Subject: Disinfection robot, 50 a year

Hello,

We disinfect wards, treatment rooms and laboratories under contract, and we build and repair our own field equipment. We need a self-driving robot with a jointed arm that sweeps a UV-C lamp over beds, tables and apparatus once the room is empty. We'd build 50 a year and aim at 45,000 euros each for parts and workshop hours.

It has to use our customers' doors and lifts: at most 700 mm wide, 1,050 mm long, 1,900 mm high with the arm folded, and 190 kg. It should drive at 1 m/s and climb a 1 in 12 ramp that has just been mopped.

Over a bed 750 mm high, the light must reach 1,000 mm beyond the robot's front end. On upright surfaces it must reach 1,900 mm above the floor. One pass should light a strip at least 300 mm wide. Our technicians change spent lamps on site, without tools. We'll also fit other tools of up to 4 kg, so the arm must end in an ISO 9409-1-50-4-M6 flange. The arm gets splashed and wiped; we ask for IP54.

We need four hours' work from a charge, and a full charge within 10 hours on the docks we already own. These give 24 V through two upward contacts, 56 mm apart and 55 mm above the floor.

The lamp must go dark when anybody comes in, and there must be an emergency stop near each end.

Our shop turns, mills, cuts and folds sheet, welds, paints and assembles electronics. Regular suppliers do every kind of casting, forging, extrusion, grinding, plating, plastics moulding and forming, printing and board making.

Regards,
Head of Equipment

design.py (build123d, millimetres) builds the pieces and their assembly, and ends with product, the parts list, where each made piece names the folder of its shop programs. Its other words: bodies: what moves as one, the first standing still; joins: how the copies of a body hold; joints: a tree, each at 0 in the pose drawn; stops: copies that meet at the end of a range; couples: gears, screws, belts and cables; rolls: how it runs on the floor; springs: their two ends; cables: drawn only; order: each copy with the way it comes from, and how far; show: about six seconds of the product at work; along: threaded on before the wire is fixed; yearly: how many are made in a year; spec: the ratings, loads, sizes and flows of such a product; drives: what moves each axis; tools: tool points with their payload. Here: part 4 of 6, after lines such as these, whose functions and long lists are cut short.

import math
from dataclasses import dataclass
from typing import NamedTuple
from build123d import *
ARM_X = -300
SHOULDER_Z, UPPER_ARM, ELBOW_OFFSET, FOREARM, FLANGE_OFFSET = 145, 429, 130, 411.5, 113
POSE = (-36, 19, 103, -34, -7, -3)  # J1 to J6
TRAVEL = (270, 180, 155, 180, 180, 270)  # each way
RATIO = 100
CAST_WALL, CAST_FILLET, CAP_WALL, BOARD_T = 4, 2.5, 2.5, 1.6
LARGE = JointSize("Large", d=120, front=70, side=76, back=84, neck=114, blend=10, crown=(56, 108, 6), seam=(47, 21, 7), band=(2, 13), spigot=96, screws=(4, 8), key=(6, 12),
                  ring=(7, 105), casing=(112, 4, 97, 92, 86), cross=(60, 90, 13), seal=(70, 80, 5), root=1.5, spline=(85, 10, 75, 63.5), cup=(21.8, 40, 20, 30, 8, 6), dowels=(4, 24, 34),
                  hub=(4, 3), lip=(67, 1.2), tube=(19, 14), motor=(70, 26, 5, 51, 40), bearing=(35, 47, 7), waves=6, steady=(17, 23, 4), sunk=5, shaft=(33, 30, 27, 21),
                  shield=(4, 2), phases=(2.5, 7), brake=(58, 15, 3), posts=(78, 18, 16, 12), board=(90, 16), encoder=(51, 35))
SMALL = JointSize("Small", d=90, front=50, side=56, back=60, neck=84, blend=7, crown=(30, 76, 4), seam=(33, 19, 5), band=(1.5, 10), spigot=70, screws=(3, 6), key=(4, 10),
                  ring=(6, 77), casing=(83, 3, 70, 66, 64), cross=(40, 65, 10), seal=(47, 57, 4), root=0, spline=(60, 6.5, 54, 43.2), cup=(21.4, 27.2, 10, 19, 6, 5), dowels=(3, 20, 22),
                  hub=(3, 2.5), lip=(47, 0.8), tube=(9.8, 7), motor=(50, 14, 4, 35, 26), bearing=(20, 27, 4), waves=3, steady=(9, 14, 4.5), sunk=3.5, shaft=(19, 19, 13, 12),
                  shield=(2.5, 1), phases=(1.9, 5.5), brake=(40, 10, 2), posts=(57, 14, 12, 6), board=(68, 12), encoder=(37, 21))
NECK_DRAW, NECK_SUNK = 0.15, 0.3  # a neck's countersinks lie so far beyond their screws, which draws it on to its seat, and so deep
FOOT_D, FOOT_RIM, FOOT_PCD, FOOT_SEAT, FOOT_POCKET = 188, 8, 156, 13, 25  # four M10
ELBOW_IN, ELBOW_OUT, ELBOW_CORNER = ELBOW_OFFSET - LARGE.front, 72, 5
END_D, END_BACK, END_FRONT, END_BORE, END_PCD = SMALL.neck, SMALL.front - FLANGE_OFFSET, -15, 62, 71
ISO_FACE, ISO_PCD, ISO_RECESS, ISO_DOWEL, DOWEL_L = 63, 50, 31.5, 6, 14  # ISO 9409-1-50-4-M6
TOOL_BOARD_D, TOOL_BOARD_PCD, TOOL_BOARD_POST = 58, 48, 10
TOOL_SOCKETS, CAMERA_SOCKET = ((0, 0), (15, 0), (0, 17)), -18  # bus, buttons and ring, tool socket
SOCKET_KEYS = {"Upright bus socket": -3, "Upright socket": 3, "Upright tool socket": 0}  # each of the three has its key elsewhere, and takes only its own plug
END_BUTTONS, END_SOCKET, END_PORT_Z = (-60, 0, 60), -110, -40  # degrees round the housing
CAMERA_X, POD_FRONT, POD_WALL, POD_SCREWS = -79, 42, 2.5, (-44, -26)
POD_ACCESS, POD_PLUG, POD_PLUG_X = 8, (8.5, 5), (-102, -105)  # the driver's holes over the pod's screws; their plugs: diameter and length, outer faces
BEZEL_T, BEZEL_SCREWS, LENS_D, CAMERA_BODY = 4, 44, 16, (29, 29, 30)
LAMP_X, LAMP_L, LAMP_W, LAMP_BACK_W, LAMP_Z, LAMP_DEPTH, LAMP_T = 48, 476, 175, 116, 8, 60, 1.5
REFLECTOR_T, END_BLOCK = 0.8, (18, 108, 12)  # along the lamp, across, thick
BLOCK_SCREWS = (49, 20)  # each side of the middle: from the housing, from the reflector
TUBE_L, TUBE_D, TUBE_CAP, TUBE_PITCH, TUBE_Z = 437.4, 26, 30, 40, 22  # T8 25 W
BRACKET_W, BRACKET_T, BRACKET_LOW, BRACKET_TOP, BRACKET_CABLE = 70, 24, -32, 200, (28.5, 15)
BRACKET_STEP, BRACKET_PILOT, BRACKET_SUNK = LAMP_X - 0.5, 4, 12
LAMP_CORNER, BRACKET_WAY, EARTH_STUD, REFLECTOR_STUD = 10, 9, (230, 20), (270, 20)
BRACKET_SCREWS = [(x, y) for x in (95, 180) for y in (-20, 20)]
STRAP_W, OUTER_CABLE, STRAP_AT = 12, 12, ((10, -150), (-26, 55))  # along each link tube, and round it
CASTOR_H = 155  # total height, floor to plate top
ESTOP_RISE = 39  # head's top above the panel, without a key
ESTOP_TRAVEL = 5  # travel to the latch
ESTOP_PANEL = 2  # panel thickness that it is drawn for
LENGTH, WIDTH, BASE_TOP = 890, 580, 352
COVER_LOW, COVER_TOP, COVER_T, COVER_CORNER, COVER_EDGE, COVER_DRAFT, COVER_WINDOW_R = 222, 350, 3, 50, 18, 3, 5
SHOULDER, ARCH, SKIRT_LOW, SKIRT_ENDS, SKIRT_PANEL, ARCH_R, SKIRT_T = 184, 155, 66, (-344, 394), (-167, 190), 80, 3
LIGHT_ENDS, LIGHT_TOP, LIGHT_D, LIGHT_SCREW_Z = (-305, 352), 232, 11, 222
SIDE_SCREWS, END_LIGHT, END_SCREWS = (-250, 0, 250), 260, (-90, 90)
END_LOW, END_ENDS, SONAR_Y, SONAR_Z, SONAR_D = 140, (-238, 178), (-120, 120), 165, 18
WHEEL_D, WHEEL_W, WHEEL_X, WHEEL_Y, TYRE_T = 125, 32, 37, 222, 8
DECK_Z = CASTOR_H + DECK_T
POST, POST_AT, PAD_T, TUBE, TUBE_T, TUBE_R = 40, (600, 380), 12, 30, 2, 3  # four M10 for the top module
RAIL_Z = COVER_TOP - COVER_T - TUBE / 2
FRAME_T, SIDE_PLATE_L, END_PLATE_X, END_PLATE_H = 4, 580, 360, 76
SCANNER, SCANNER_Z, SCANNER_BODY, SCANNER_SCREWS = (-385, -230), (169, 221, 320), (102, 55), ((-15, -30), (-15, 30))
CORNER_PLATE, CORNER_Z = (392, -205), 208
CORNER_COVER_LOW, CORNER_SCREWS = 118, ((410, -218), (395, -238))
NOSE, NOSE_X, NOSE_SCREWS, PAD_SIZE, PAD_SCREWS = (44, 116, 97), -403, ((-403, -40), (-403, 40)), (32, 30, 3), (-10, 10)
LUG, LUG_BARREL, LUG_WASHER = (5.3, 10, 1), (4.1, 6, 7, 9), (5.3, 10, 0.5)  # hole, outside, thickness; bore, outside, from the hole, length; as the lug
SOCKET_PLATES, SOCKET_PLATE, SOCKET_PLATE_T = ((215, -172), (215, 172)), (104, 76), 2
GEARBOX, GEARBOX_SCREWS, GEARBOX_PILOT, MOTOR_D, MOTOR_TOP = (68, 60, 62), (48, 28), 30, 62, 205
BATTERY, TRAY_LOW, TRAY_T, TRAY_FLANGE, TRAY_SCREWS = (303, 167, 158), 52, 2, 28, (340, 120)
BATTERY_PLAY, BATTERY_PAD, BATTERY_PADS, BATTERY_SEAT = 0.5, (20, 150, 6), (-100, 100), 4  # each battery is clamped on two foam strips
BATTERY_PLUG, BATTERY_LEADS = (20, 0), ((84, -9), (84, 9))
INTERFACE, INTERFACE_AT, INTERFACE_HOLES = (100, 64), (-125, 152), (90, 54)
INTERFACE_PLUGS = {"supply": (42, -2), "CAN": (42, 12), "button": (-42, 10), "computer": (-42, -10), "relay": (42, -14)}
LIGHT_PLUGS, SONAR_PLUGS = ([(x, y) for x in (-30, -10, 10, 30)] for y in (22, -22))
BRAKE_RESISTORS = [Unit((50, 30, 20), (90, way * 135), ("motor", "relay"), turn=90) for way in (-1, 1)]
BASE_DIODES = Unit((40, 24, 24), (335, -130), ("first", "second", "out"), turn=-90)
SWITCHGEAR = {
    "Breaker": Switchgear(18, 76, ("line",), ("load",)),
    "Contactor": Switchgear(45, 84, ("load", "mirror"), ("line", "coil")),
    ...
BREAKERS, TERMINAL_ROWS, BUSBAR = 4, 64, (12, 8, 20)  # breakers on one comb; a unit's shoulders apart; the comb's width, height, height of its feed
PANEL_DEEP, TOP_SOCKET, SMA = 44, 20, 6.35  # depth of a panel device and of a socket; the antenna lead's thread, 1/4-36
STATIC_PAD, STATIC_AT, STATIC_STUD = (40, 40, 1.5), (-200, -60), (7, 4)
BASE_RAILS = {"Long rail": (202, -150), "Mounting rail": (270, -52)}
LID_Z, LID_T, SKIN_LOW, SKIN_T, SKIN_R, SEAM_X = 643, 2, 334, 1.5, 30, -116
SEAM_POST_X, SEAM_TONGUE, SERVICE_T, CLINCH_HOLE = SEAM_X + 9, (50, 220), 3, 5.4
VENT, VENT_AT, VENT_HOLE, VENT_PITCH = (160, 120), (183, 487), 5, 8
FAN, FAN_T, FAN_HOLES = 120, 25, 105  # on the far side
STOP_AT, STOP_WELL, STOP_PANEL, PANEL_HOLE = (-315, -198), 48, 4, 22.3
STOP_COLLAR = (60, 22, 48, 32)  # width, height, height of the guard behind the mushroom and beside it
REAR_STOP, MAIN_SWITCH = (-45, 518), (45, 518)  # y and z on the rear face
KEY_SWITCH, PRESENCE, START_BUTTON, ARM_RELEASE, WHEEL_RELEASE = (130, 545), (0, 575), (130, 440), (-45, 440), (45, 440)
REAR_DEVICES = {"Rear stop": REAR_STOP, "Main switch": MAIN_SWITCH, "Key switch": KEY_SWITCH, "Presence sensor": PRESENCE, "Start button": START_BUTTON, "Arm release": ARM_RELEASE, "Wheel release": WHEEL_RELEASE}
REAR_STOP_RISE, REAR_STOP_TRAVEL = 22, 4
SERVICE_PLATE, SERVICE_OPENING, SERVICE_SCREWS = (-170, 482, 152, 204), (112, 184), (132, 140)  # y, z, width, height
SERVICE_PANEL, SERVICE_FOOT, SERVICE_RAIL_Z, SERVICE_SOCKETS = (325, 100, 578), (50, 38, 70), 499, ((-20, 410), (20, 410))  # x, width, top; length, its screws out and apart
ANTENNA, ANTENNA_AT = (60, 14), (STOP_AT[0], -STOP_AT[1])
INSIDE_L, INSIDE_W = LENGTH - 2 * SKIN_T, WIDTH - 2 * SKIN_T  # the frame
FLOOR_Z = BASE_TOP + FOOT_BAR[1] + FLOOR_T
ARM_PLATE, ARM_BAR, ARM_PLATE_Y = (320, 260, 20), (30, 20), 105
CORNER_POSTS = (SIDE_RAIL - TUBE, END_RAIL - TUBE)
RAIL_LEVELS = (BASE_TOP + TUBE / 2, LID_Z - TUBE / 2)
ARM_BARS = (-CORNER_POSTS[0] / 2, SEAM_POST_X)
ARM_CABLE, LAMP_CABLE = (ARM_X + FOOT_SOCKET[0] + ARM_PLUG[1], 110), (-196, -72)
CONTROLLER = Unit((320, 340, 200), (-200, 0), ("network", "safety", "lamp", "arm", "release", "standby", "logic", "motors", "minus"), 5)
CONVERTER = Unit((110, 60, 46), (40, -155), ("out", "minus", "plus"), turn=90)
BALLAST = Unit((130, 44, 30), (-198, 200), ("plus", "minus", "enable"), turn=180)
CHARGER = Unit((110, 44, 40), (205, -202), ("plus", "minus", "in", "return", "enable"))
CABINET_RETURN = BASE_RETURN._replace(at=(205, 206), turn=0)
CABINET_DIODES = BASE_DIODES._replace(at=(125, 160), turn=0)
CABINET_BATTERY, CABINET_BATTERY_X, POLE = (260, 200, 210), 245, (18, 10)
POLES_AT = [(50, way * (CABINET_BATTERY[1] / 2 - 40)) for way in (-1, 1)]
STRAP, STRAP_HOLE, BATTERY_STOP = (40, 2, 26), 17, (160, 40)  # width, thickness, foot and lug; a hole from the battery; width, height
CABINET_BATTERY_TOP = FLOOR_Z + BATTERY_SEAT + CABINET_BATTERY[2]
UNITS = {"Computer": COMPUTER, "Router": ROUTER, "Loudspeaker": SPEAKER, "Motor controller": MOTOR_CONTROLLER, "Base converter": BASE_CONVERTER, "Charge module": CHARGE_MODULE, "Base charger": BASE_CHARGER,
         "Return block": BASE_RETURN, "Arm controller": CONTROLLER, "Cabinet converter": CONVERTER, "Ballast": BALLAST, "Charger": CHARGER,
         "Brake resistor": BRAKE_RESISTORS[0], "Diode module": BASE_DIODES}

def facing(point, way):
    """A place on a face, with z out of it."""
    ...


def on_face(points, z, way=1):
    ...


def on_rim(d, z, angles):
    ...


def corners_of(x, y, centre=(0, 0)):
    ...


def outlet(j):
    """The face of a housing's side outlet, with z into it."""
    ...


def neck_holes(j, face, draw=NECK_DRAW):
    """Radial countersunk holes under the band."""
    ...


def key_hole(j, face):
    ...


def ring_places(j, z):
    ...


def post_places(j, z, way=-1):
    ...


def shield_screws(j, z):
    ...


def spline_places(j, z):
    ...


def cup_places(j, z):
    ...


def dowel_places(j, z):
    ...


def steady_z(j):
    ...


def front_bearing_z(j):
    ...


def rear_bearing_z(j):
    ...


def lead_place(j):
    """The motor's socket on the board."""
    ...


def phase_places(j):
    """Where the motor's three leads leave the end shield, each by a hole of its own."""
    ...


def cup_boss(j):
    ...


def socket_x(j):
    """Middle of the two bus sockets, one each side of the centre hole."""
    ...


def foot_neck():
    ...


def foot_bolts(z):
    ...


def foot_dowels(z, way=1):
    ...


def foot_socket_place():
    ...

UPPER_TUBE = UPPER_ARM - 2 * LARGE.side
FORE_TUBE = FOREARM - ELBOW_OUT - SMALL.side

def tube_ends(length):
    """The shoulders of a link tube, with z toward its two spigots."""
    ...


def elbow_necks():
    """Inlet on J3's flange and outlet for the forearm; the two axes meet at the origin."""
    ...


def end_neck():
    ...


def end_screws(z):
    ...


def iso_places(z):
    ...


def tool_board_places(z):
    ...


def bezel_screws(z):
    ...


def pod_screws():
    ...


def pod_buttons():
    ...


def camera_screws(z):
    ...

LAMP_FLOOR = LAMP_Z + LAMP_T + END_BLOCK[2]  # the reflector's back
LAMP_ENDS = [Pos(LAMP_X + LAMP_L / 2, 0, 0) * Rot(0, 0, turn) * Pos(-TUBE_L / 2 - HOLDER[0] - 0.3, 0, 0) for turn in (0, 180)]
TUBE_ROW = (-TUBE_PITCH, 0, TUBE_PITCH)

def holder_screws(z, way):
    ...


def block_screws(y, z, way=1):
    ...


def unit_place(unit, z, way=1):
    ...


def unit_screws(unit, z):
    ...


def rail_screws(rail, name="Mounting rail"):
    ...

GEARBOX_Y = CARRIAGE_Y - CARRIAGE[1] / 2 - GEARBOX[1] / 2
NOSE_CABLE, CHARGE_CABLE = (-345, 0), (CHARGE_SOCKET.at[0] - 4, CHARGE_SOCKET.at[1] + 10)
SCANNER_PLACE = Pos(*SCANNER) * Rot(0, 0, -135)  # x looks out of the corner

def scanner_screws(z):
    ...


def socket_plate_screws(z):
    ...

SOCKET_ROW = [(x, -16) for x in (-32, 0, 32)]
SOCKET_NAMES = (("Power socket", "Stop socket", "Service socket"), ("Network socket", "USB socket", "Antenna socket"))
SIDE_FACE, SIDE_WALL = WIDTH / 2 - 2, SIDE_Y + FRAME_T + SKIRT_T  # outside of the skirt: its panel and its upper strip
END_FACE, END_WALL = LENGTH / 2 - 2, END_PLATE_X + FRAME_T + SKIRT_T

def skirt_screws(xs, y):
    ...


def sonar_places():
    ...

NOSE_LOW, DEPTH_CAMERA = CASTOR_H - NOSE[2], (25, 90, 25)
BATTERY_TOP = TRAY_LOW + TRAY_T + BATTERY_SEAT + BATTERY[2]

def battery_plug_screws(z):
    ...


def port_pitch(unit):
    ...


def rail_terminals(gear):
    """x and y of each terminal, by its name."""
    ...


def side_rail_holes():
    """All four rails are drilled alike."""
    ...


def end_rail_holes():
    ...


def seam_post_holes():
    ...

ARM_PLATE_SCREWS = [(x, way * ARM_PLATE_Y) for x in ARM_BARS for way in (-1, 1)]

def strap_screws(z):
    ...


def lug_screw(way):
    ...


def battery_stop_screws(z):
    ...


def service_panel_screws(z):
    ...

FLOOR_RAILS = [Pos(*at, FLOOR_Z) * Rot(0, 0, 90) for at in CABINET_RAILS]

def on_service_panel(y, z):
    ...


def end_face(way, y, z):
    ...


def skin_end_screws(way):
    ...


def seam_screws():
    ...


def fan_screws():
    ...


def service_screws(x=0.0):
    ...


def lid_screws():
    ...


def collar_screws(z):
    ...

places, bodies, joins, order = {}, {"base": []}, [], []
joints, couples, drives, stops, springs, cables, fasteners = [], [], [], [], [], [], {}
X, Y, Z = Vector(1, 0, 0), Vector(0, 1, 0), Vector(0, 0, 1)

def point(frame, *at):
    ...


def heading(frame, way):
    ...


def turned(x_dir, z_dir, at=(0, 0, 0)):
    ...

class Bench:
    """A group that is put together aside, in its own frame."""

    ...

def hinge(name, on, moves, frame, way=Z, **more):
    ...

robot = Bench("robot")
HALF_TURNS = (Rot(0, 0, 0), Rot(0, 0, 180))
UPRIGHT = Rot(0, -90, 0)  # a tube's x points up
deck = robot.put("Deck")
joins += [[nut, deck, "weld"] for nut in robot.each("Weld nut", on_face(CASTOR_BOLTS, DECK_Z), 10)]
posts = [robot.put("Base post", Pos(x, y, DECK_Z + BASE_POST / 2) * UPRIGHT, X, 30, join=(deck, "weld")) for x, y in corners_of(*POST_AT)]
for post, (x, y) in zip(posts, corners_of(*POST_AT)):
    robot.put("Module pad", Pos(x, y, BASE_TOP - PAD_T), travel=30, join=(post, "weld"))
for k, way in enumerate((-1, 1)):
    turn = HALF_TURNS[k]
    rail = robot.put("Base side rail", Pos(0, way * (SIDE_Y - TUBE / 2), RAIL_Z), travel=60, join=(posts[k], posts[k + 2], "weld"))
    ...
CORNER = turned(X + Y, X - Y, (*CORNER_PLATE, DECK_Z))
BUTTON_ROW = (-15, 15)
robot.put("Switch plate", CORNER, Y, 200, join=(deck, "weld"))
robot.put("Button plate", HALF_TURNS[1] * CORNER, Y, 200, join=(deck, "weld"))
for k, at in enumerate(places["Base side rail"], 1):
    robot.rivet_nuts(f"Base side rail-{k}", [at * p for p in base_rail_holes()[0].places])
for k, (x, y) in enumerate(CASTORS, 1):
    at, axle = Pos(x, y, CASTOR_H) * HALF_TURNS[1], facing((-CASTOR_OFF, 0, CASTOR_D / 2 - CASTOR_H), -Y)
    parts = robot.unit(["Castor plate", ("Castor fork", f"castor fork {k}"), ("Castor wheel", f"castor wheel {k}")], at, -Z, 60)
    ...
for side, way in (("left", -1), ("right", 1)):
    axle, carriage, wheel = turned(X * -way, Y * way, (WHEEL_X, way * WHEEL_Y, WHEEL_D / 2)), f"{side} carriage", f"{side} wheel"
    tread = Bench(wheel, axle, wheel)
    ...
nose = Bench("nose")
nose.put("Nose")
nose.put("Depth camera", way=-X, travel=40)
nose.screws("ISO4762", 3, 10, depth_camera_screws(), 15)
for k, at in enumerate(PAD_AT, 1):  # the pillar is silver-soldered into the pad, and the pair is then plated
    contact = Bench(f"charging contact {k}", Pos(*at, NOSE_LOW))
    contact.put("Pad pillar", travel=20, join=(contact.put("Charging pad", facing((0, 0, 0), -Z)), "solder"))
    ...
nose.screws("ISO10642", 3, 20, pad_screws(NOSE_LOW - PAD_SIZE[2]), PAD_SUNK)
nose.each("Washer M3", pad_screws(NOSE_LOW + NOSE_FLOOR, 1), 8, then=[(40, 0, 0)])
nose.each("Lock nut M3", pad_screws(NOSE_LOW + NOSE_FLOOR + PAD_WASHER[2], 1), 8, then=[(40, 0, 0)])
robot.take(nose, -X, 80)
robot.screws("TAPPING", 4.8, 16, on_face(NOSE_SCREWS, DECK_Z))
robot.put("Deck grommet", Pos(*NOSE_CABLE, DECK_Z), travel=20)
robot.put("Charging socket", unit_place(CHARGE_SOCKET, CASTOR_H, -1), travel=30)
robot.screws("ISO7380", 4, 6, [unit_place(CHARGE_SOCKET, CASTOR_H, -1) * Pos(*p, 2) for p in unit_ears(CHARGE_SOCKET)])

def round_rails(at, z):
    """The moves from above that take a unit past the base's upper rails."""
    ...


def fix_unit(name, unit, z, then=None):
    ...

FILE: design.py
def fix_rail(at, gear, travel=40, then=(), kind="Mounting rail"):
    """A rail with its switchgear; breakers come first, and one comb is pushed into their line terminals."""
    bench = Bench(f"{kind.lower()} {len(places.get(kind, [])) + 1}", at)
    rail, start = bench.put(kind), -sum(SWITCHGEAR[name].width for name in gear) / 2
    units, x = [], start
    for name in gear:
        width = SWITCHGEAR[name].width
        units.append(bench.put(name, Pos(x + width / 2, 0), travel=20, join=(rail, "snap")))
        x += width
    if gear[0] == "Breaker":
        breaker = SWITCHGEAR["Breaker"]
        bench.put("Comb busbar", Pos(start + BREAKERS * breaker.width / 2, -TERMINAL_ROWS / 2, breaker.height - 20), travel=70, join=(*units[:BREAKERS], "press"))
    robot.take(bench, travel=travel, then=then)
    robot.screws("ISO7380", 4, 6, rail_screws(at * Pos(0, 0, 1), kind))


def fix_board(bench, name, spots, at, length, then=()):
    bench.each(f"Standoff {length}", spots, 12, then=then)
    board = bench.put(name, at, travel=30, then=then)
    bench.screws("ISO7380", 3, 6, spots, -length - BOARD_T, then=then and [(0, 0, 20), *then])
    return board


fix_rail(Pos(*BASE_RAILS["Long rail"], DECK_Z), ["Contactor"] * 2 + ["Latching relay"] + ["Relay"] * 2, then=[(-10, 25, 0), (0, 0, 200)], kind="Long rail")
fix_rail(Pos(*BASE_RAILS["Mounting rail"], DECK_Z), ["Breaker"] * BREAKERS + ["Safety controller"], then=round_rails(BASE_RAILS["Mounting rail"], DECK_Z))
fix_unit("Diode module", BASE_DIODES, DECK_Z, then=[(0, 0, 200)])
for resistor in BRAKE_RESISTORS:  # the deck is their heat sink
    fix_unit("Brake resistor", resistor, DECK_Z, then=[(0, 0, 200)])
for name in ("Motor controller", "Base converter", "Computer", "Router", "Base charger", "Loudspeaker", "Charge module", "Return block"):
    fix_unit(name, UNITS[name], DECK_Z)
fix_board(robot, "Interface board", on_face(corners_of(*INTERFACE_HOLES, INTERFACE_AT), DECK_Z), Pos(*INTERFACE_AT, DECK_Z + TOOL_BOARD_POST), TOOL_BOARD_POST, round_rails(INTERFACE_AT, DECK_Z))


def seat_battery(name, x, z, floor):
    for side in BATTERY_PADS:
        robot.put("Battery pad", Pos(x + side, 0, z), travel=320, join=(floor, "glue"))
    robot.put(name, Pos(x, 0, z + BATTERY_SEAT), travel=320)


seat_battery("Base battery", 0, TRAY_LOW + TRAY_T, robot.put("Battery tray", travel=320))
lid = Bench("battery lid")
lid.put("Battery lid")
lid.each("Lead grommet", on_face(BATTERY_LEADS, BATTERY_TOP + TRAY_T), 20)
lid.put("Battery plug", Pos(*BATTERY_PLUG, BATTERY_TOP + TRAY_T), travel=30)
lid.screws("ISO7380", 3, 25, [p * Rot(180, 0, 0) for p in battery_plug_screws(BATTERY_TOP)])
lid.each("Lock nut M3", battery_plug_screws(BATTERY_TOP + TRAY_T + 16), 15)
robot.take(lid, travel=220)
robot.screws("ISO4762", 5, 10, on_face(corners_of(*TRAY_SCREWS), DECK_Z + 2 * TRAY_T))

for turn in HALF_TURNS:
    robot.unit(["Scanner body", "Scanner window"], turn * SCANNER_PLACE, X, 160)
    robot.screws("ISO4762", 5, 12, [turn * p for p in scanner_screws(SCANNER_Z[2] + FRAME_T)])
    robot.put("Corner cover", turn, X - Y, 100)
    robot.screws("ISO4762", 4, 10, [turn * p for p in on_face(CORNER_SCREWS, DECK_Z + 5)])
CORNER_FRONT = CORNER * Pos(0, CORNER_Z - DECK_Z, FRAME_T)
robot.panel_device("Disconnect", CORNER_FRONT, FRAME_T)
for name, x in zip(("Reset button", "Power button"), BUTTON_ROW):
    robot.panel_device(name, HALF_TURNS[1] * CORNER_FRONT * Pos(x, 0), FRAME_T)

for turn in HALF_TURNS:
    for kind, frame, wall, xs in (("Side", turn, SIDE_WALL, SIDE_SCREWS), ("End", turn * Rot(0, 0, 90), END_WALL, END_SCREWS)):
        skirt = Bench(f"{kind.lower()} skirt {len(places.get(kind + ' diffuser', [])) + 1}", frame)
        panel = skirt.put("Side skirt" if kind == "Side" else "End cover")
        if kind == "End":
            skirt.each("Ultrasonic sensor", sonar_places(), 25)
            skirt.each("Sensor nut", [p * Pos(0, 0, -SKIRT_T) for p in sonar_places()], 20, way=-Z)
        skirt.put(f"{kind} LED strip", Pos(0, -wall, SHOULDER), -Y, 90, join=(panel, "glue"))
        robot.take(skirt, -Y, 100)
        robot.put(f"{kind} diffuser", frame * Pos(0, -wall, SHOULDER), -Y, 90)
        robot.screws("ISO7380", 4, 10, [frame * p for p in skirt_screws(xs, wall + 3)])

for k, at in enumerate(SOCKET_PLATES):
    plate = Bench(f"socket plate {k + 1}", Pos(*at, RAIL_Z + TUBE / 2) * HALF_TURNS[1 - k])
    plate.put("Socket plate")
    plate.chassis_sockets(SOCKET_NAMES[k], on_face(SOCKET_ROW, SOCKET_PLATE_T), SOCKET_PLATE_T)
    robot.take(plate, travel=60)
    robot.screws("ISO7380", 4, 12, [plate.frame * p for p in socket_plate_screws(SOCKET_PLATE_T)])
cover = Bench("top cover")
shell = cover.put("Top cover")
cover.put("Static pad", facing((*STATIC_AT, COVER_TOP - COVER_T), -Z), travel=20, join=(shell, "glue"))
robot.take(cover, travel=160)
joins += [[shell, f"Base side rail-{k}", "rests"] for k in (1, 2)]

# ---------------------------------------------------------------- cabinet frame: fillet welds, then powder coat
frame = Bench("cabinet frame")
MIDDLE, RAIL_Y = sum(RAIL_LEVELS) / 2, (INSIDE_W - TUBE) / 2
low = [frame.put("Cabinet side rail", Pos(0, way * RAIL_Y, RAIL_LEVELS[0]), travel=40) for way in (-1, 1)]
for x in (-POST_AT[0] / 2, 0, POST_AT[0] / 2):
    frame.put("Foot bar", Pos(x, 0, BASE_TOP) * Rot(0, 0, 90), -Z, 40, join=(*low, "weld"))
posts = [frame.put("Corner post", Pos(x, y, MIDDLE) * UPRIGHT, X, 60, join=(low[y > 0], "weld")) for x, y in corners_of(*CORNER_POSTS)]
seam = [frame.put("Seam post", Pos(SEAM_POST_X, way * (RAIL_Y - SKIN_T), MIDDLE) * HALF_TURNS[k] * UPRIGHT, X, 60, join=(low[k], "weld")) for k, way in enumerate((-1, 1))]
for k, way in enumerate((-1, 1)):
    frame.put("Cabinet side rail", Pos(0, way * RAIL_Y, RAIL_LEVELS[1]), travel=40, join=(posts[k], posts[k + 2], seam[k], "weld"))
    for z in RAIL_LEVELS:
        frame.put("Cabinet end rail", Pos(way * (INSIDE_L - TUBE) / 2, 0, z) * Rot(0, 0, way * 90), -Y, 40, join=(posts[2 * k], posts[2 * k + 1], "weld"))
for name, x, ends in zip(("Front arm bar", "Rear arm bar"), ARM_BARS, (posts[:2], seam)):
    frame.put(name, Pos(x, 0, LID_Z - ARM_PLATE[2] - ARM_BAR[1]) * Rot(0, 0, 90), travel=60, join=(*ends, "weld"))
for name, holes in (("Cabinet end rail", end_rail_holes()), ("Seam post", seam_post_holes())):
    for k, at in enumerate(places[name], 1):
        frame.rivet_nuts(f"{name}-{k}", [at * p for p in holes[0].places])
for k, at in enumerate(places["Cabinet side rail"], 1):  # in the holes that face the skin or the lid
    spots = [at * p for p in side_rail_holes()[0].places]
    frame.rivet_nuts(f"Cabinet side rail-{k}", [p for p in spots if abs(p.position.Y) > RAIL_Y + 1 or p.position.Z > LID_Z - 1])
robot.take(frame, travel=60)
floor = robot.put("Floor", path=[[0, 0, 30], [LENGTH, 0, 0]])
robot.each("Washer M10", on_face(corners_of(*POST_AT), FLOOR_Z), 20)
robot.screws("ISO4762", 10, 30, on_face(corners_of(*POST_AT), FLOOR_Z + 2))

# ---------------------------------------------------------------- what the cabinet holds
robot.put("Arm controller", unit_place(CONTROLLER, FLOOR_Z), path=[[0, 0, 25], [-500, 0, 0]])
robot.screws("ISO7380", 5, 8, unit_screws(CONTROLLER, FLOOR_Z + 2))
fix_unit("Cabinet converter", CONVERTER, FLOOR_Z)
fix_unit("Charger", CHARGER, FLOOR_Z)
fix_unit("Return block", CABINET_RETURN, FLOOR_Z)
fix_unit("Diode module", CABINET_DIODES, FLOOR_Z)
robot.put("Ballast", unit_place(BALLAST, FLOOR_Z), travel=30, then=[(-40, 0, 0), (0, 150, 0)])
robot.screws("ISO7380", 4, 8, unit_screws(BALLAST, FLOOR_Z + 2), then=[(0, 0, 280)])
robot.each("Battery stop", [Pos(CABINET_BATTERY_X, 0) * turn for turn in HALF_TURNS], 320)
robot.screws("ISO7380", 5, 8, battery_stop_screws(FLOOR_Z + STRAP[1]))
for at, gear in zip(FLOOR_RAILS, (["Contactor"] * 2 + ["Standby relay"], ["Safety relay"] + ["Lamp relay"] * 2)):
    fix_rail(at, gear, 320)
service = Bench("service panel")
service.put("Service panel")
service.chassis_sockets(("Service socket", "USB socket"), [on_service_panel(*at) for at in SERVICE_SOCKETS], FRAME_T)
robot.take(service, travel=320)
robot.screws("ISO4762", 5, 10, service_panel_screws(FLOOR_Z + FRAME_T))
fix_rail(on_service_panel(0, SERVICE_RAIL_Z), ["Breaker"] * BREAKERS + ["Network switch"], 140)
seat_battery("Cabinet battery", CABINET_BATTERY_X, FLOOR_Z, floor)
robot.put("Battery strap", Pos(CABINET_BATTERY_X, 0), travel=320)
robot.put("Battery strap", Pos(CABINET_BATTERY_X, 0) * HALF_TURNS[1], travel=320)
robot.screws("ISO4762", 5, 12, [Pos(CABINET_BATTERY_X, 0) * lug_screw(-1)])
robot.put("Lock nut M5", Pos(CABINET_BATTERY_X, 0) * lug_screw(1), travel=320)
robot.screws("ISO7380", 5, 8, strap_screws(FLOOR_Z + STRAP[1]))
for x, y in POLES_AT:
    robot.put("Pole boot", Pos(CABINET_BATTERY_X + x, y, CABINET_BATTERY_TOP), travel=80, join=("Cabinet battery-1", "press"))
arm_plate = robot.put("Arm plate", travel=40)
robot.screws("ISO10642", 8, 35, on_face(ARM_PLATE_SCREWS, LID_Z), 0.3)
joins += [[pin, arm_plate, "press"] for pin in robot.each("Foot dowel", [Pos(ARM_X, 0) * p for p in foot_dowels(LID_Z - 8)], 20)]

skin = Bench("rear skin")
panel = skin.put("Rear skin")
joins += [[nut, panel, "press"] for nut in skin.each("Clinch nut", [p * Rot(180, 0, 0) for p in service_screws(-SKIN_T)], 10)]
skin.put("Filter mat", turned(X, Y, (VENT_AT[0], SKIN_T - WIDTH / 2, VENT_AT[1])), travel=30, join=(panel, "glue"))  # on self-adhesive hook tape, so that it can be changed
skin.put("Fan", turned(X, -Y, (VENT_AT[0], WIDTH / 2 - SKIN_T, VENT_AT[1])), travel=40)
skin.screws("ISO7380", 4, 30, fan_screws())
skin.each("Nut M4", [p * Pos(0, 0, -SKIN_T - FAN_T) * Rot(180, 0, 0) for p in fan_screws()], 15)
skin.put("Service plate", turned(Y, X, (LENGTH / 2, *SERVICE_PLATE[:2])), travel=20)
skin.screws("ISO7380", 4, 8, service_screws(SERVICE_T))
for name, at in REAR_DEVICES.items():
    skin.panel_device(name, end_face(1, *at), SKIN_T, moves="rear stop" if at is REAR_STOP else None)
joints.append({"name": "rear stop", "type": "slide", "on": "base", "moves": "rear stop", "at": point(end_face(1, *REAR_STOP), 0, 0, REAR_STOP_RISE), "axis": [-1, 0, 0], "range": [0, REAR_STOP_TRAVEL],
               "holds_by": ["Rear stop body-1", "Rear stop head-1"]})
robot.take(skin, X, 600)
robot.screws("ISO7380", 4, 12, skin_end_screws(1))
skin = Bench("front skin")
panel = skin.put("Front skin")
for way in (-1, 1):
    skin.put("Seam tongue", turned(X, Y * -way, (SEAM_POST_X, way * INSIDE_W / 2, MIDDLE)), travel=20, join=(panel, "glue"))
skin.panel_device("Presence sensor", end_face(-1, *PRESENCE), SKIN_T)
robot.take(skin, -X, 360)
robot.screws("ISO7380", 4, 12, skin_end_screws(-1))
robot.screws("ISO7380", 4, 16, seam_screws())

collar = Bench("stop collar", Pos(*STOP_AT, LID_Z + LID_T))
collar.put("Stop collar")
BUTTON = Pos(0, 0, STOP_COLLAR[1])
button = collar.unit(["Stop button body", ("Stop button head", "stop button")], BUTTON, travel=30)
collar.put("Stop button nut", BUTTON * Pos(0, 0, ESTOP_PANEL - STOP_PANEL), -Z, 30)
collar.put("Stop button contacts", BUTTON, -Z, 30)
joints.append({"name": "stop button", "type": "slide", "on": "base", "moves": "stop button", "at": point(collar.frame * BUTTON, 0, 0, ESTOP_RISE), "axis": [0, 0, -1], "range": [0, ESTOP_TRAVEL], "holds_by": button})
lid = Bench("lid")
lid.put("Lid")
lid.take(collar, travel=50)
lid.screws("TAPPING", 2.9, 9.5, collar_screws(LID_Z))
lid.panel_device("Antenna", Pos(*ANTENNA_AT, LID_Z + LID_T), LID_T, head=False)
robot.take(lid, travel=60)
robot.screws("ISO7380", 4, 12, lid_screws())
robot.put("Lid gland", Pos(*LAMP_CABLE, LID_Z + LID_T), travel=20)
robot.put("Foot gland", turned(-Y, Z, (*ARM_CABLE, LID_Z + LID_T)), travel=20)

# ---------------------------------------------------------------- arm: one frame at each axis
FOOT = Pos(ARM_X, 0, LID_Z)
AXIS_1 = FOOT * Pos(0, 0, SHOULDER_Z) * Rot(0, 0, POSE[0])
AXIS_2 = AXIS_1 * Pos(0, LARGE.side + LARGE.front, 0) * Rot(0, POSE[1], 0)
AXIS_3 = AXIS_2 * Pos(0, -ELBOW_OFFSET, UPPER_ARM) * Rot(0, POSE[2], 0)
AXIS_4 = AXIS_3 * Pos(0, SMALL.side + SMALL.front, FOREARM) * Rot(0, POSE[3] - 90, 0)
AXIS_5 = AXIS_4 * Pos(0, 0, SMALL.side + SMALL.front) * Rot(0, 0, POSE[4])
TOOL = AXIS_5 * Pos(FLANGE_OFFSET, 0, 0) * Rot(POSE[5], 0, 0) * turned(Z, X)
ELBOW = AXIS_3 * turned(Z, -Y)
HOUSINGS = [AXIS_1 * turned(Y, -Z), AXIS_2 * turned(Z, -Y), AXIS_2 * turned(-Z, -Y, (0, 0, UPPER_ARM)), AXIS_3 * turned(-Z, Y, (0, 0, FOREARM)), AXIS_4 * turned(-Y, Z), AXIS_5 * turned(-Z, X)]

NECKS = [FOOT * foot_neck(), HOUSINGS[0] * outlet(LARGE), ELBOW * elbow_necks()[0], HOUSINGS[4] * outlet(SMALL), HOUSINGS[5] * outlet(SMALL), TOOL * end_neck()]  # that take each output
LINKS = ["base", "shoulder", "upper arm", "forearm", "wrist 1", "wrist 2", "tool"]
SIZES = [LARGE] * 3 + [SMALL] * 3
SENSE = (-1, -1, -1, 1, 1, 1)  # of each axis along its housing's z
CASES, OUTPUTS = LINKS[1:3] + LINKS[2:6], LINKS[0:2] + LINKS[3:7]  # J1 and J2 carry their own housings
UPPER = AXIS_2 * Pos(0, 0, UPPER_ARM / 2)
FORE = AXIS_3 * turned(Y, Z, (0, 0, ELBOW_OUT + FORE_TUBE / 2))


def key_pin(j, bench, face, spigot, body):
    """Pressed into a spigot, flush with its bore."""
    bench.put(f"{j.name} key pin", key_hole(j, face).places[0] * Pos(0, 0, -j.key[1] / 2), travel=15, body=body, join=(spigot, "press"))


def build_joint(k):
    """One joint, without its cap."""
    j, name, at, case, out = SIZES[k], f"J{k + 1}", HOUSINGS[k], CASES[k], OUTPUTS[k]
    size, spin, turn = j.name, f"{name} rotor", at.inverse() * NECKS[k] * Pos(0, 0, -j.front)

    def bearing(bench, kind, z, inner, outer, way):
        return bench.unit([(f"{size} {kind} inner", inner), (f"{size} {kind} outer", outer)], Pos(0, 0, z), way, 60)

    rotor = Bench(spin, at, spin)
    shaft = rotor.put(f"{size} rotor shaft")
    steady = bearing(rotor, "steady bearing", steady_z(j), out, spin, -Z)  # pressed by its outer ring, while the bare shaft stands on the anvil
    magnets = rotor.put(f"{size} rotor", way=-Z, travel=70, join=(shaft, "press"))
    front = bearing(rotor, "rotor bearing", front_bearing_z(j), spin, case, Z)

    gear = Bench(f"{name} gear", at * turn, out)  # flexspline and circular spline are meshed first, in the open
    tube = gear.put(f"{size} output shaft")
    cup = gear.put(f"{size} flexspline", way=-Z, travel=130)
    clamp = gear.put(f"{size} clamp ring", Pos(0, 0, j.cup_z - cup_boss(j)), -Z, 130)
    joins.extend([pin, other, "press"] for pin in gear.each(f"{size} gear dowel", dowel_places(j, j.ring_z - 2 - j.dowels[1]), 30) for other in (tube, clamp))
    gear.put(f"{size} circular spline", turn.inverse(), -Z, 100, case)

    output = Bench(f"{name} output", at * turn, out)
    flange = output.put(f"{size} output flange")
    ring = Bench(f"{name} bearing ring", at, case)
    ring.put(f"{size} lip seal", travel=20, join=(ring.put(f"{size} bearing ring"), "press"))
    output.take(ring, -Z, 30)
    cross = bearing(output, "output bearing", 0, out, case, -Z)

    drive = Bench(f"{name} drive", at, case)
    casing = drive.put(f"{size} casing")
    stator = drive.unit([f"{size} stator", f"{size} windings"], way=-Z, travel=40)
    drive.put(f"{size} wave spring", way=-Z, travel=60)
    drive.take(rotor, -Z, 70)  # a mandrel in its bore keeps it off the stator until the rear bearing is in; it comes from the gear's side, and ends short of the steady bearing
    shield = drive.put(f"{size} end shield", way=-Z, travel=45)
    rear = bearing(drive, "rotor bearing", rear_bearing_z(j), spin, case, -Z)  # pressed by its inner ring, against the shaft's other end; the outer ring slides in
    drive.put(f"{size} bearing retainer", way=-Z, travel=35)
    drive.screws("ISO4762", 3, round(sum(j.shield)) + 6, shield_screws(j, j.brake_z))
    joins.extend([sleeve, shield, "press"] for sleeve in drive.each(f"{size} lead sleeve", on_face(phase_places(j), 0), 12, way=-Z))
    cam = drive.put(f"{size} wave generator", travel=70, body=spin, join=(shaft, "press"))  # the press bears on the shaft's other end
    drive.put(f"{size} brake hub", way=-Z, travel=35, body=spin, join=(shaft, "press"))
    drive.take(gear, travel=140)  # by hand, while the rotor, still without its brake, is turned so that the wave generator winds in; the cable tube slides into the steady bearing
    drive.screws("ISO4762", j.m, 4 * j.m, spline_places(j, j.spline_z + j.spline[1]))
    drive.take(output, travel=40)  # pressed by the bearing ring, which bears on the outer ring alone
    drive.screws("ISO4762", j.cup[5], 5 * j.cup[5], [turn * p for p in cup_places(j, j.ring_z)], body=out)  # class 12.9
    drive.put(f"{size} cable bush", travel=30, body=out, join=(flange, "press"))
    drive.unit([f"{size} brake", (f"{size} brake disc", spin)], way=-Z, travel=35)
    drive.each(f"Standoff {j.posts[1]} long end", post_places(j, j.post_z), j.posts[2] + 3)
    drive.put(f"{size} motor encoder", way=-Z, travel=20, body=spin, join=(shaft, "glue"))
    drive.put(f"{size} output encoder", way=-Z, travel=20, body=out, join=(tube, "glue"))

    board = Bench(f"{name} board", at, case)
    pcb = board.put(f"{size} driver board", Pos(0, 0, j.board_z) * Rot(180, 0, 0))
    board.put("Encoder read head", Rot(0, 0, 90) * Pos(j.encoder[0] / 2 + 0.5, 0, j.board_z), travel=15, join=(pcb, "solder"))
    board.put("Motor socket", Pos(*lead_place(j), j.board_z), travel=15, join=(pcb, "solder"))
    for x in (-socket_x(j), socket_x(j)):
        board.put("Bus socket", Pos(x, 0, j.board_z - BOARD_T) * Rot(180, 0, 0), travel=15, join=(pcb, "solder"))
    board.put(f"{size} cable guide", Pos(0, 0, j.board_z), -Z, 15, join=(pcb, "snap"))
    drive.take(board, -Z, 25)
    drive.each(f"Standoff {j.posts[3]}", post_places(j, j.board_z - BOARD_T), 10)

    joint = Bench(name, at, case)
    joint.put(f"{size} housing")
    joint.take(drive, travel=170)
    joint.screws("ISO4762", j.m, 4 * j.m, ring_places(j, j.front - 0.5), j.m + 0.2)
    key_pin(j, joint, turn * Pos(0, 0, j.front), flange, out)

    joins.extend([a, b, "press"] for a, b in ((front[0], shaft), (rear[0], shaft), (cross[0], flange), (cross[1], casing), (stator[0], casing), (steady[1], shaft)))
    hinge(name, LINKS[k], LINKS[k + 1], at, Z * SENSE[k], range=[-TRAVEL[k] - POSE[k], TRAVEL[k] - POSE[k]])
    hinge(spin, case, spin, at, Z * SENSE[k])
    couples.append({"follows": spin, "drive": name, "ratio": RATIO if case == LINKS[k + 1] else -RATIO, "between": [cam, cup], "unit": True})
    rated, peak, speed = (135, 204, 180) if j is LARGE else (31, 70, 225)  # rated: the motor x 100 x 0.75; peak: the gear's limit
    drives.append({"joint": name, "by": [stator[0], magnets], "rated": rated, "peak": peak, "speed": speed, "brake": True})
    return joint


def close_cap(k):
    """The cap goes on once the bus is plugged in under it."""
    j, at = SIZES[k], HOUSINGS[k]
    cap = Bench(f"J{k + 1} cap", at, CASES[k])
    cap.put(f"{j.name} gasket", travel=60, join=(cap.put(f"{j.name} cap"), "glue"))
    robot.take(cap, -Z, 70)
    robot.screws("ISO4762", 3, 6, [at * p for p in post_places(j, j.boss_z - 2)], body=CASES[k])


def close_neck(j, face, body, band="band", bench=None):
    """Radial screws into the spigot, and the band over them."""
    bench = bench or arm
    bench.screws("ISO10642", j.m, 2 * j.m + 4, neck_holes(j, face, draw=0).places, NECK_SUNK - NECK_DRAW, body)
    bench.put(f"{j.name} {band}", face, body=body, in_place="opened")  # slipped on before the links are joined, and stretched over the screws last


def fit_link_tube(name, j, at, length, body):
    link = Bench(name.lower(), at, body)
    tube = link.put(name)
    for face in tube_ends(length):
        key_pin(j, link, face, tube, body)
    arm.take(link, travel=40)


foot = Bench("foot", FOOT)
foot.put("Foot")
foot.put("Foot socket", foot_socket_place(), travel=25)
robot.take(foot, travel=40)
robot.each("Washer M10", [FOOT * p for p in foot_bolts(FOOT_SEAT)], 20)
robot.screws("ISO4762", 10, 30, [FOOT * p for p in foot_bolts(FOOT_SEAT + 2)])
robot.put("Foot seal", FOOT, join=("Foot-1", "Lid-1", "Arm plate-1", "glue"), in_place="poured")
robot.put("Arm plug", FOOT * foot_socket_place(), travel=25)
arm = Bench("arm")
arm.take(build_joint(0))
arm.take(build_joint(1), -Z, 40)
close_neck(LARGE, NECKS[1], "shoulder")
fit_link_tube("Upper arm tube", LARGE, UPPER * Rot(0, 0, -90), UPPER_TUBE, "upper arm")
close_neck(LARGE, HOUSINGS[1] * outlet(LARGE), "upper arm")
arm.take(build_joint(2), -X, 40)
close_neck(LARGE, HOUSINGS[2] * outlet(LARGE), "upper arm")
arm.put("Elbow", ELBOW, travel=40, body="forearm")
close_neck(LARGE, NECKS[2], "forearm", "light band")
fit_link_tube("Forearm tube", SMALL, FORE, FORE_TUBE, "forearm")
close_neck(SMALL, ELBOW * elbow_necks()[1], "forearm", "light band")
for k in (3, 4, 5):
    arm.take(build_joint(k), -X, 40)
    close_neck(SMALL, HOUSINGS[k] * outlet(SMALL), CASES[k])

# ---------------------------------------------------------------- end module and camera
flange = Bench("tool flange", TOOL, "tool")
disc = flange.put("Tool flange")
flange.put("Status LEDs", way=-Z, travel=15, join=(disc, "glue"))
flange.put("Status ring", way=-Z, travel=15)
TOOL_BOARD = Pos(0, 0, END_FRONT - 3 - TOOL_BOARD_POST) * Rot(180, 0, 0)
pcb = fix_board(flange, "Tool board", tool_board_places(END_FRONT - 3), TOOL_BOARD, TOOL_BOARD_POST)
for name, at in zip(SOCKET_KEYS, TOOL_SOCKETS):
    flange.put(name, TOOL_BOARD * Pos(*at, BOARD_T), travel=15, join=(pcb, "solder"))
flange.put("Camera socket", TOOL_BOARD * Pos(CAMERA_SOCKET, 0, BOARD_T) * HALF_TURNS[1], travel=15, join=(pcb, "solder"))
camera = Bench("camera", TOOL, "tool")
camera.put("Camera bezel")
camera.put("Wrist camera", way=-Z, travel=20)
camera.screws("ISO4762", 2, 6, camera_screws(POD_FRONT + BEZEL_T), 2)
end = Bench("end module", TOOL, "tool")
end.put("End housing")
end.each("Wrist button", on_rim(END_D, END_PORT_Z, END_BUTTONS), 20)
end.each("Tool socket", on_rim(END_D, END_PORT_Z, [END_SOCKET]), 20)
end.take(flange, travel=30)
end.screws("ISO4762", 3, 14, end_screws(-4), 3.2)
pod = end.put("Camera pod", way=-X, travel=30)
joins += [[button, pod, "glue"] for button in end.each("Pod button", pod_buttons(), 15)]
end.screws("ISO4762", 4, 16, pod_screws())
joins += [[plug, pod, "press"] for plug in end.each("Pod plug", [facing((x, 0, z), -X) for x, z in zip(POD_PLUG_X, POD_SCREWS)], 15)]
end.take(camera, travel=40)
end.screws("TAPPING", 2.9, 9.5, bezel_screws(POD_FRONT + BEZEL_T), 2)
arm.take(end, travel=40)
close_neck(SMALL, NECKS[5], "tool", "light band")
robot.take(arm, travel=60)
close_neck(LARGE, NECKS[0], "base", "light band", robot)
for k in range(len(SIZES)):
    close_cap(k)

# ---------------------------------------------------------------- lamp head
lamp = Bench("lamp head", TOOL, "tool")
bracket = lamp.put("Lamp bracket")
lamp.put("Tool dowel", Pos(ISO_PCD / 2, 0, -DOWEL_L / 2), -Z, 20, join=(bracket, "press"))
lamp.put("Lamp housing", travel=40)
lamp.screws("ISO7380", 5, 8, on_face(BRACKET_SCREWS, LAMP_Z + LAMP_T))
lamp.screws("ISO7380", 4, 8, on_face([EARTH_STUD], LAMP_Z, -1))
lamp.put("Lock nut M4", Pos(*EARTH_STUD, LAMP_Z + LAMP_T), travel=15)
lamp.put("Lamp gland", facing((BRACKET_LOW, *BRACKET_CABLE), -X), travel=15)
blocks = lamp.each("End block", [end * Pos(0, 0, LAMP_Z + LAMP_T) for end in LAMP_ENDS], 70)
lamp.screws("ISO7380", 3, 8, block_screws(BLOCK_SCREWS[0], LAMP_Z, -1))
lamp.put("Cable sleeve", LAMP_ENDS[0] * facing((0, *BRACKET_CABLE), X), travel=25, join=(blocks[0], "press"))
reflector = Bench("reflector", TOOL, "tool")
reflector.put("Reflector")
reflector.screws("ISO7380", 4, 8, on_face([REFLECTOR_STUD], LAMP_FLOOR + REFLECTOR_T))
reflector.each("Lock nut M4", on_face([REFLECTOR_STUD], LAMP_FLOOR, -1), 15)
lamp.take(reflector, travel=60)
lamp.screws("ISO7380", 3, 8, block_screws(BLOCK_SCREWS[1], LAMP_FLOOR + REFLECTOR_T))
for end in LAMP_ENDS:
    for y in TUBE_ROW:
        lamp.unit(["Lamp holder", "Holder contacts"], end * Pos(0, y, LAMP_FLOOR + REFLECTOR_T), travel=60)
lamp.screws("ISO7380", 3, 20, holder_screws(LAMP_Z, -1))
for y in TUBE_ROW:  # a tube comes out by hand, after a quarter turn
    at = Pos(LAMP_X + LAMP_L / 2, y, LAMP_FLOOR + REFLECTOR_T + TUBE_Z)
    tube = [lamp.note(name, at) for name in ("UV tube", "UV tube caps")]
    joins.append([*tube, "glue"])  # the caps come cemented on
    lamp.step(tube, Z, 60, turn={"at": point(TOOL * at), "axis": heading(TOOL, X), "angle": 90})
robot.take(lamp, travel=30)
robot.screws("ISO4762", 6, 20, [TOOL * p for p in iso_places(BRACKET_T)], BRACKET_SUNK, "tool")
UPPER_STRAP, FORE_STRAP = UPPER * Pos(0, 0, STRAP_AT[0][0]) * Rot(0, 0, STRAP_AT[0][1]), FORE * Pos(0, 0, STRAP_AT[1][0]) * Rot(0, 0, STRAP_AT[1][1])
robot.put("Upper arm strap", UPPER_STRAP, body="upper arm", join=("Upper arm tube-1", "tie"), in_place="wound")
robot.put("Forearm strap", FORE_STRAP, body="forearm", join=("Forearm tube-1", "tie"), in_place="wound")
order += robot.steps


# ================================================================ wiring but for the lamp's and the arm's cable
# Rails; each returns through the return block of base or cabinet. Leads of 5 have 6 mm2, of 4 have 4 mm2, of 3 have 1.5 mm2; grey ones of 6 hold three phases of 1.5 mm2.
# Two black leads pass the power socket, on a pole each: the charger's return, and the lead that joins the two return blocks.
#   24 V: base battery with its 50 A fuse - plug - disconnect - comb busbar - breakers 1 to 4.
#     Pads and charging socket each have their own diode and 25 A fuse in the charge module, which feeds both chargers.
#     The base's charger, 11 A, steps up to 29.4 V and feeds the battery's side of the disconnect.
#     drives, 2 x 12 A, peak 25 A: breaker 1 (32 A) - contactors 1 and 2 in series - motor controller.
#       When they drop out, each motor's own relay joins its three phases behind the brake resistor: 15 V at full speed drive 10 A through its two 16 A poles.
#     regulated 24 V, 6 A: breaker 2 - latching relay - base converter - computer, router, safety controller, interface board, motor controller's logic.
#       The power button's first contact sets the relay straight from breaker 2. Its second tells the interface board, which releases the relay after shutdown.
#     top module, 3 A: breaker 3 - power socket - the cabinet's diode module - safety relay, which so runs on either battery.
#     arm's charger, 9 A: charge module - power socket - charger - black lead - power socket. It runs only on the charge module's "docked" signal. Breaker 4 is spare.
#   48 V: cabinet battery with its 40 A fuse - main switch - comb busbar - breakers 5 to 8, behind the service plate.
#     arm's motors, 30 A peak, shared by the axes: breaker 5 (32 A) - contactors 3 and 4 in series - arm controller - arm plug - bus from driver board to driver board,
#       of 2.5 mm2 as far as J4's board. Each small board has a 12 A fuse at its inlet, which guards the cores of 1 mm2 that go on from it.
#     lamps, 2 A: breaker 6 - lamp relays 1 and 2 in series - ballast - lamp cable - two cores to each holder. The earth core bonds housing and reflector.
#     24 V, 4 A: breaker 7 - cabinet converter - network switch, fan, and by the diode module the safety relay.
#     arm controller's logic, 3 A: breaker 8 - standby relay. It stays on through every stop. The "docked" signal shuts the controller down, and a minute later
#       opens the standby relay; some 13 W stay on, and the charger fills the battery in under 8 h. Off the dock the relay closes again.
# Drivers and inputs
#   Wheel motors with their encoders and brakes: motor controller, one hybrid cable each.
#   J1 to J6: motor (large 14 A, peak 21, 41 V at full speed; small 4.4 A, peak 10, 37 V) and brake on the joint's driver board, by the motor socket;
#     both encoder rings over its read head, which keeps the count of turns while the power is off and the brake holds.
#   Buttons, status ring, tool socket and the wrist camera's supply: tool board, at the end of the bus. The camera's video: its own coaxial cable to the arm controller.
#   Scanners: scans by Ethernet through the router to the computer; safety outputs to the safety controller, which picks their fields by the wheels' speed.
#   Reset button: safety controller. Depth camera, loudspeaker: computer. Sonars, light band: interface board.
#   Lamps: the arm controller's program lights them, and times the dose, by the ballast's enable lead.
# Safety
#   Either stop button (two channels): the safety relay opens the lamp relays, has the arm controller stop the arm, drops contactors 3 and 4, and by the
#     stop socket has the safety controller drop contactors 1 and 2. All six, and the motors' two relays, are watched by their mirror contacts.
#   Charging cable: while its socket is live, the charge module opens its "plugged" contact, and the safety controller holds contactors 1 and 2 open and the
#     wheels braked; a broken lead does the same. The pads leave that contact closed, so that the robot can drive off its dock.
#   The lamp relays have outputs of their own, so wheels and arm run with the lamps dark. They close only with the key on, after the start button and a delay to leave the room.
#     They open, until the next start, when the front or rear presence sensor sees a person, or anything enters the field that the two scanners keep all round the
#     parked robot. That comes from the safety controller through the stop socket, and stops the arm too.
#   Arm release, while held: the arm controller feeds the bus from its logic supply, limited to 2 A, and the boards ease the brakes with the motors shorted.
#   Wheel release, while held: an input of the safety relay. Only with both stop buttons out does its output lift the wheel brakes and, by the base's diode module,
#     the motors' relays, on either battery; contactors 1 and 2 stay open meanwhile. Letting go, or either stop button, brakes the wheels again.
# The bus is made up on the bench as single cores with their contacts, which pass the tubes one by one and click into their plugs; the coaxial cable has a coupler under each cap.
# A thin lead with no black one beside it holds its return, or several cores, in one sheath
RED, BLACK, GREY, BLUE = "red plastic", "black rubber", "grey plastic", "blue plastic"
BASE_LOOM, CABINET_LOOM = 296, 588  # heights at which the leads cross
HEAVY_CORE, LIGHT_CORE, CAN_PAIR, COAX = 3.4, 1.9, 1.6, 1.8  # the arm's bus


def on(body, frame, at, way):
    return [body, point(frame, *at), heading(frame, Vector(way))]


def rounded(corners, d, body="base", frame=Pos()):
    """Points of a lead that follows corners, with bends of 3.3 diameters' radius."""
    spots = [Vector(c) for c in corners]
    spots = [p for k, p in enumerate(spots) if k == 0 or (p - spots[k - 1]).length > 0.01]
    ways = [(b - a).normalized() for a, b in zip(spots, spots[1:])]
    through = [(spots[0], ways[0])]
    for p, a, b in zip(spots[1:], ways, ways[1:]):
        back = 3.3 * d * math.tan(math.radians(a.get_angle(b)) / 2)
        through += [(p - a * back, a), (p + b * back, b)] if back > 0.01 else []
    through.append((spots[-1], ways[-1]))
    return [on(body, frame, tuple(p), way) for k, (p, way) in enumerate(through) if k == 0 or (p - through[k - 1][0]).length > 0.3]


def cable(d, finish, *stretches):
    cables.append({"d": d, "finish": finish, "through": [spot for stretch in stretches for spot in stretch]})


def lead(d, finish, start, end, level, *by):
    """From one terminal up to the loom's level, across by the given places, and down to another terminal."""
    over = [(*p[:2], level) for p in (start[-1], *by, end[-1])]
    cable(d, finish, rounded([*start, *over, *end[::-1]], d))


def place_of(copy):
    """The name and the place of a copy; a name without a number is its first copy."""
    name, _, n = copy.partition("-")
    return name, places[name][int(n or 1) - 1]


def port(copy, socket, out=16):
    """A socket of a boxed unit, and the corner in front of it."""
    name, at = place_of(copy)
    unit = UNITS[name]
    x, (_, width, height) = port_pitch(unit) * (unit.ports.index(socket) - (len(unit.ports) - 1) / 2), unit.size
    return [point(at, x, y, min(height / 2, 40)) for y in (4.5 - width / 2, -width / 2 - out)]


def terminal(copy, screw, out=0):
    """A terminal of a unit on a rail; on the upright rail, also the corner in front of it."""
    name, at = place_of(copy)
    gear = SWITCHGEAR[name]
    return [point(at, *rail_terminals(gear)[screw], gear.height - 24.5 + z) for z in (0, out)]


def feed(copy, out=0):
    return [point(place_of(copy)[1], 0, 0, BUSBAR[2] - 4.5 + z) for z in (0, out)]


def behind(copy, out=12, depth=PANEL_DEEP, x=0):
    """A terminal on the back of a panel device, and the corner behind it."""
    return [point(place_of(copy)[1], x, 0, z) for z in (-depth, -depth - out)]


def hanging(d, finish, name, end, *by):
    """From under a socket in the base's top, aside at the loom's level, and down to a terminal."""
    top = point(places[name][0], 0, 0, -TOP_SOCKET)
    lead(d, finish, [top], end, BASE_LOOM, *by)


def plugged(name, z=-8):
    """A lead's plug in a socket of the base's top."""
    return [point(places[name][0], 0, 0, z)]


def pad(at):
    """A plug of the interface board."""
    return [point(places["Interface board"][0], *INTERFACE_PLUGS.get(at, at), BOARD_T)]

# ---------------------------------------------------------------- base: supply and drives
PLUG_Z, PLUG_FRONT = BATTERY_TOP + TRAY_T + 8, BATTERY_PLUG[0] - 58
for (x, y), colour in zip(BATTERY_LEADS, (RED, BLACK)):
    cable(5, colour, [on("base", Pos(), (x, y, BATTERY_TOP - 8), Z), on("base", Pos(), (x, y, PLUG_Z - 6), Z), on("base", Pos(), (x - 16, y, PLUG_Z + 10), -X), on("base", Pos(), (BATTERY_PLUG[0] + 24, y, PLUG_Z + 4), -X)])
plus, minus = ([(PLUG_FRONT, y, PLUG_Z), (PLUG_FRONT - 22, y, PLUG_Z)] for _, y in BATTERY_LEADS)
lead(5, RED, plus, behind("Disconnect body", 20, x=4), BASE_LOOM)
lead(5, BLACK, minus, port("Return block", 0, 20), BASE_LOOM)
lead(5, BLACK, port("Return block", 1, 20), port("Motor controller", "minus", 20), BASE_LOOM + 8)
lead(5, RED, behind("Disconnect body", 30, x=-4), feed("Comb busbar-1"), BASE_LOOM - 8)
lead(5, RED, terminal("Breaker-1", "load"), terminal("Contactor-1", "line"), BASE_LOOM - 16)
lead(5, RED, terminal("Contactor-1", "load"), terminal("Contactor-2", "line"), BASE_LOOM - 30)
lead(5, RED, terminal("Contactor-2", "load"), port("Motor controller", "plus", 20), BASE_LOOM + 8)
for way, side in ((-1, "left"), (1, "right")):
    top = (WHEEL_X + MOTOR_D / 2 - 3, way * GEARBOX_Y, WHEEL_D / 2 + MOTOR_TOP - 12)
    start = port("Motor controller", side, 22)
    cable(6, "orange plastic", rounded([*start, (*start[-1][:2], BASE_LOOM), (150, top[1], BASE_LOOM), (125, top[1], BASE_LOOM)], 6), [on(f"{side} carriage", Pos(), top, -X)])
for k, side in enumerate(("left", "right"), 1):
    lead(6, GREY, port("Motor controller", f"{side} short", 22), port(f"Brake resistor-{k}", "motor", 18), BASE_LOOM - 12)
    lead(6, GREY, port(f"Brake resistor-{k}", "relay", 18), terminal(f"Relay-{k}", "contacts"), BASE_LOOM - 18)

# ---------------------------------------------------------------- base: switching on
lead(3, RED, terminal("Breaker-2", "load"), terminal("Latching relay", "line"), BASE_LOOM - 24)
lead(2, RED, terminal("Breaker-2", "load"), behind("Power button body", x=-5), BASE_LOOM + 4)
lead(2, RED, behind("Power button body"), terminal("Latching relay", "set"), BASE_LOOM + 8)
lead(2, BLACK, terminal("Latching relay", "minus"), port("Return block", 6, 10), BASE_LOOM - 4)
lead(2, BLUE, behind("Power button body", x=5), pad("button"), BASE_LOOM)
lead(2, BLUE, pad("relay"), terminal("Latching relay", "release"), BASE_LOOM - 8)
lead(3, RED, terminal("Latching relay", "load"), port("Base converter", "plus"), BASE_LOOM - 8)
lead(3, BLACK, port("Return block", 2), port("Base converter", "minus"), BASE_LOOM + 12)
for end in (port("Computer", "supply"), port("Router", "supply"), pad("supply"), terminal("Safety controller", "supply"), port("Motor controller", "logic", 10)):
    lead(3, RED, port("Base converter", "out", 10), end, BASE_LOOM)

# ---------------------------------------------------------------- base: safety and signals
for k in (1, 2):
    lead(2, BLUE, terminal("Safety controller", f"coil {k}"), terminal(f"Contactor-{k}", "coil"), BASE_LOOM - 20)
    for copy in (f"Contactor-{k}", f"Relay-{k}"):
        lead(2, BLUE, terminal("Safety controller", "mirror"), terminal(copy, "mirror"), BASE_LOOM - 24)
    lead(2, BLUE, port("Diode module", "out", 10), terminal(f"Relay-{k}", "coil"), BASE_LOOM - 44)
lead(2, BLUE, terminal("Safety controller", "relay"), port("Diode module", "first", 10), BASE_LOOM - 20)
for k, turn in enumerate(HALF_TURNS, 1):
    for y, colour, end in ((-20, BLACK, terminal("Safety controller", f"scanner {k}")), (-30, GREY, port("Router", f"scanner {k}"))):
        back = [point(turn * SCANNER_PLACE, -SCANNER_BODY[1] - out, y, BASE_LOOM) for out in (0, 16)]
        lead(4, colour, back, end, BASE_LOOM, (back[1][0], point(turn, 0, -140, 0)[1]))
lead(2, BLUE, behind("Reset button body"), terminal("Safety controller", "reset"), BASE_LOOM)
lead(3, GREY, port("Motor controller", "speed", 10), terminal("Safety controller", "speed"), BASE_LOOM - 12)
lead(4, GREY, terminal("Safety controller", "network"), port("Router", "safety"), BASE_LOOM + 8)
lead(3, GREY, pad("CAN"), port("Motor controller", "CAN", 10), BASE_LOOM + 8)
lead(3, GREY, pad("computer"), port("Computer", "board"), BASE_LOOM - 30)
lead(4, GREY, port("Computer", "network", 10), port("Router", "computer", 10), BASE_LOOM - 70)
lead(2, BLACK, port("Computer", "speaker"), port("Loudspeaker", "in", 10), BASE_LOOM - 50)
for d, colour, end in ((3, RED, terminal("Breaker-3", "load")), (4, RED, port("Charge module", "out")), (4, BLACK, port("Return block", 5)), (3, BLACK, port("Return block", 6, 10)),
                       (2, BLUE, port("Charge module", "docked"))):
    hanging(d, colour, "Power socket", end)
for end in (port("Motor controller", "release", 10), port("Diode module", "second", 10)):
    hanging(2, BLUE, "Power socket", end)
hanging(4, BLUE, "Stop socket", terminal("Safety controller", "cabinet"))
for name, d, end in (("Service socket", 4, port("Computer", "service", 26)), ("USB socket", 4, port("Computer", "USB", 26)), ("Network socket", 4, port("Router", "cabinet")), ("Antenna socket", 3, port("Router", "antenna", 26))):
    hanging(d, BLACK, name, end)
for k, turn in enumerate(HALF_TURNS):
    strip_z, side, end = SHOULDER + 20, SIDE_WALL + 1.5, END_WALL + 1.5
    side_lead = [point(turn, x, y, strip_z) for x, y in ((LIGHT_ENDS[0] + 5, -side), (-328, -side), (-328, -155))]
    end_lead = [point(turn, x, y, strip_z) for x, y in ((end, END_LIGHT / 2 - 5), (end, 142), (348, 142))]
    for n, start in enumerate((side_lead, end_lead)):
        lead(2, "white plastic", start, pad(LIGHT_PLUGS[2 * k + n]), BASE_LOOM - 4)
    for n, y in enumerate(SONAR_Y):
        around = math.copysign(138, y)
        lead(2, GREY, [point(turn, x, v, SONAR_Z) for x, v in ((END_FACE - 16, y), (390, y), (372, around), (352, around))], pad(SONAR_PLUGS[2 * k + n]), BASE_LOOM - 4)
x, y = NOSE_CABLE
lead(3, BLACK, [(NOSE_X - NOSE[0] / 2 + DEPTH_CAMERA[0], 0, NOSE_LOW + 50), (x, y, NOSE_LOW + 50)], port("Computer", "camera", 10), BASE_LOOM - 60)
lead(2, GREY, [(*STATIC_AT, COVER_TOP - COVER_T - STATIC_STUD[1])], [(-POST_AT[0] / 2, STATIC_AT[1], RAIL_Z - TUBE / 2)], BASE_LOOM - 10)  # static discharge lead from the top cover to the frame

# ---------------------------------------------------------------- base: charging
for lug, way, colour, end in zip(places["Ring lug"], (-1, 1), (RED, BLACK), (port("Charge module", "pads"), port("Return block", 3))):
    barrel_end, corner = (point(lug, out, 0, LUG_BARREL[1] / 2 + LUG[2] / 4) for out in (LUG_BARREL[2] + 1, 32))
    lead(4, colour, [barrel_end, corner, (x, 4.5 * way, corner[2])], end, BASE_LOOM + 8)
x, y = CHARGE_CABLE
for way, colour, end in ((-1, RED, port("Charge module", "socket")), (1, BLACK, port("Return block", 4))):
    lead(4, colour, [(x, y + 4 * way, CASTOR_H)], end, BASE_LOOM + 4)
lead(4, RED, port("Charge module", "out"), port("Base charger", "in"), BASE_LOOM + 12)
lead(5, RED, port("Base charger", "plus", 20), behind("Disconnect body", 20, x=4), BASE_LOOM + 10)
lead(3, BLACK, port("Base charger", "minus"), port("Return block", 2), BASE_LOOM + 6)
lead(2, BLACK, port("Charge module", "minus"), port("Return block", 6, 10), BASE_LOOM - 40)
lead(2, BLUE, port("Charge module", "plugged"), terminal("Safety controller", "charging"), BASE_LOOM + 4)
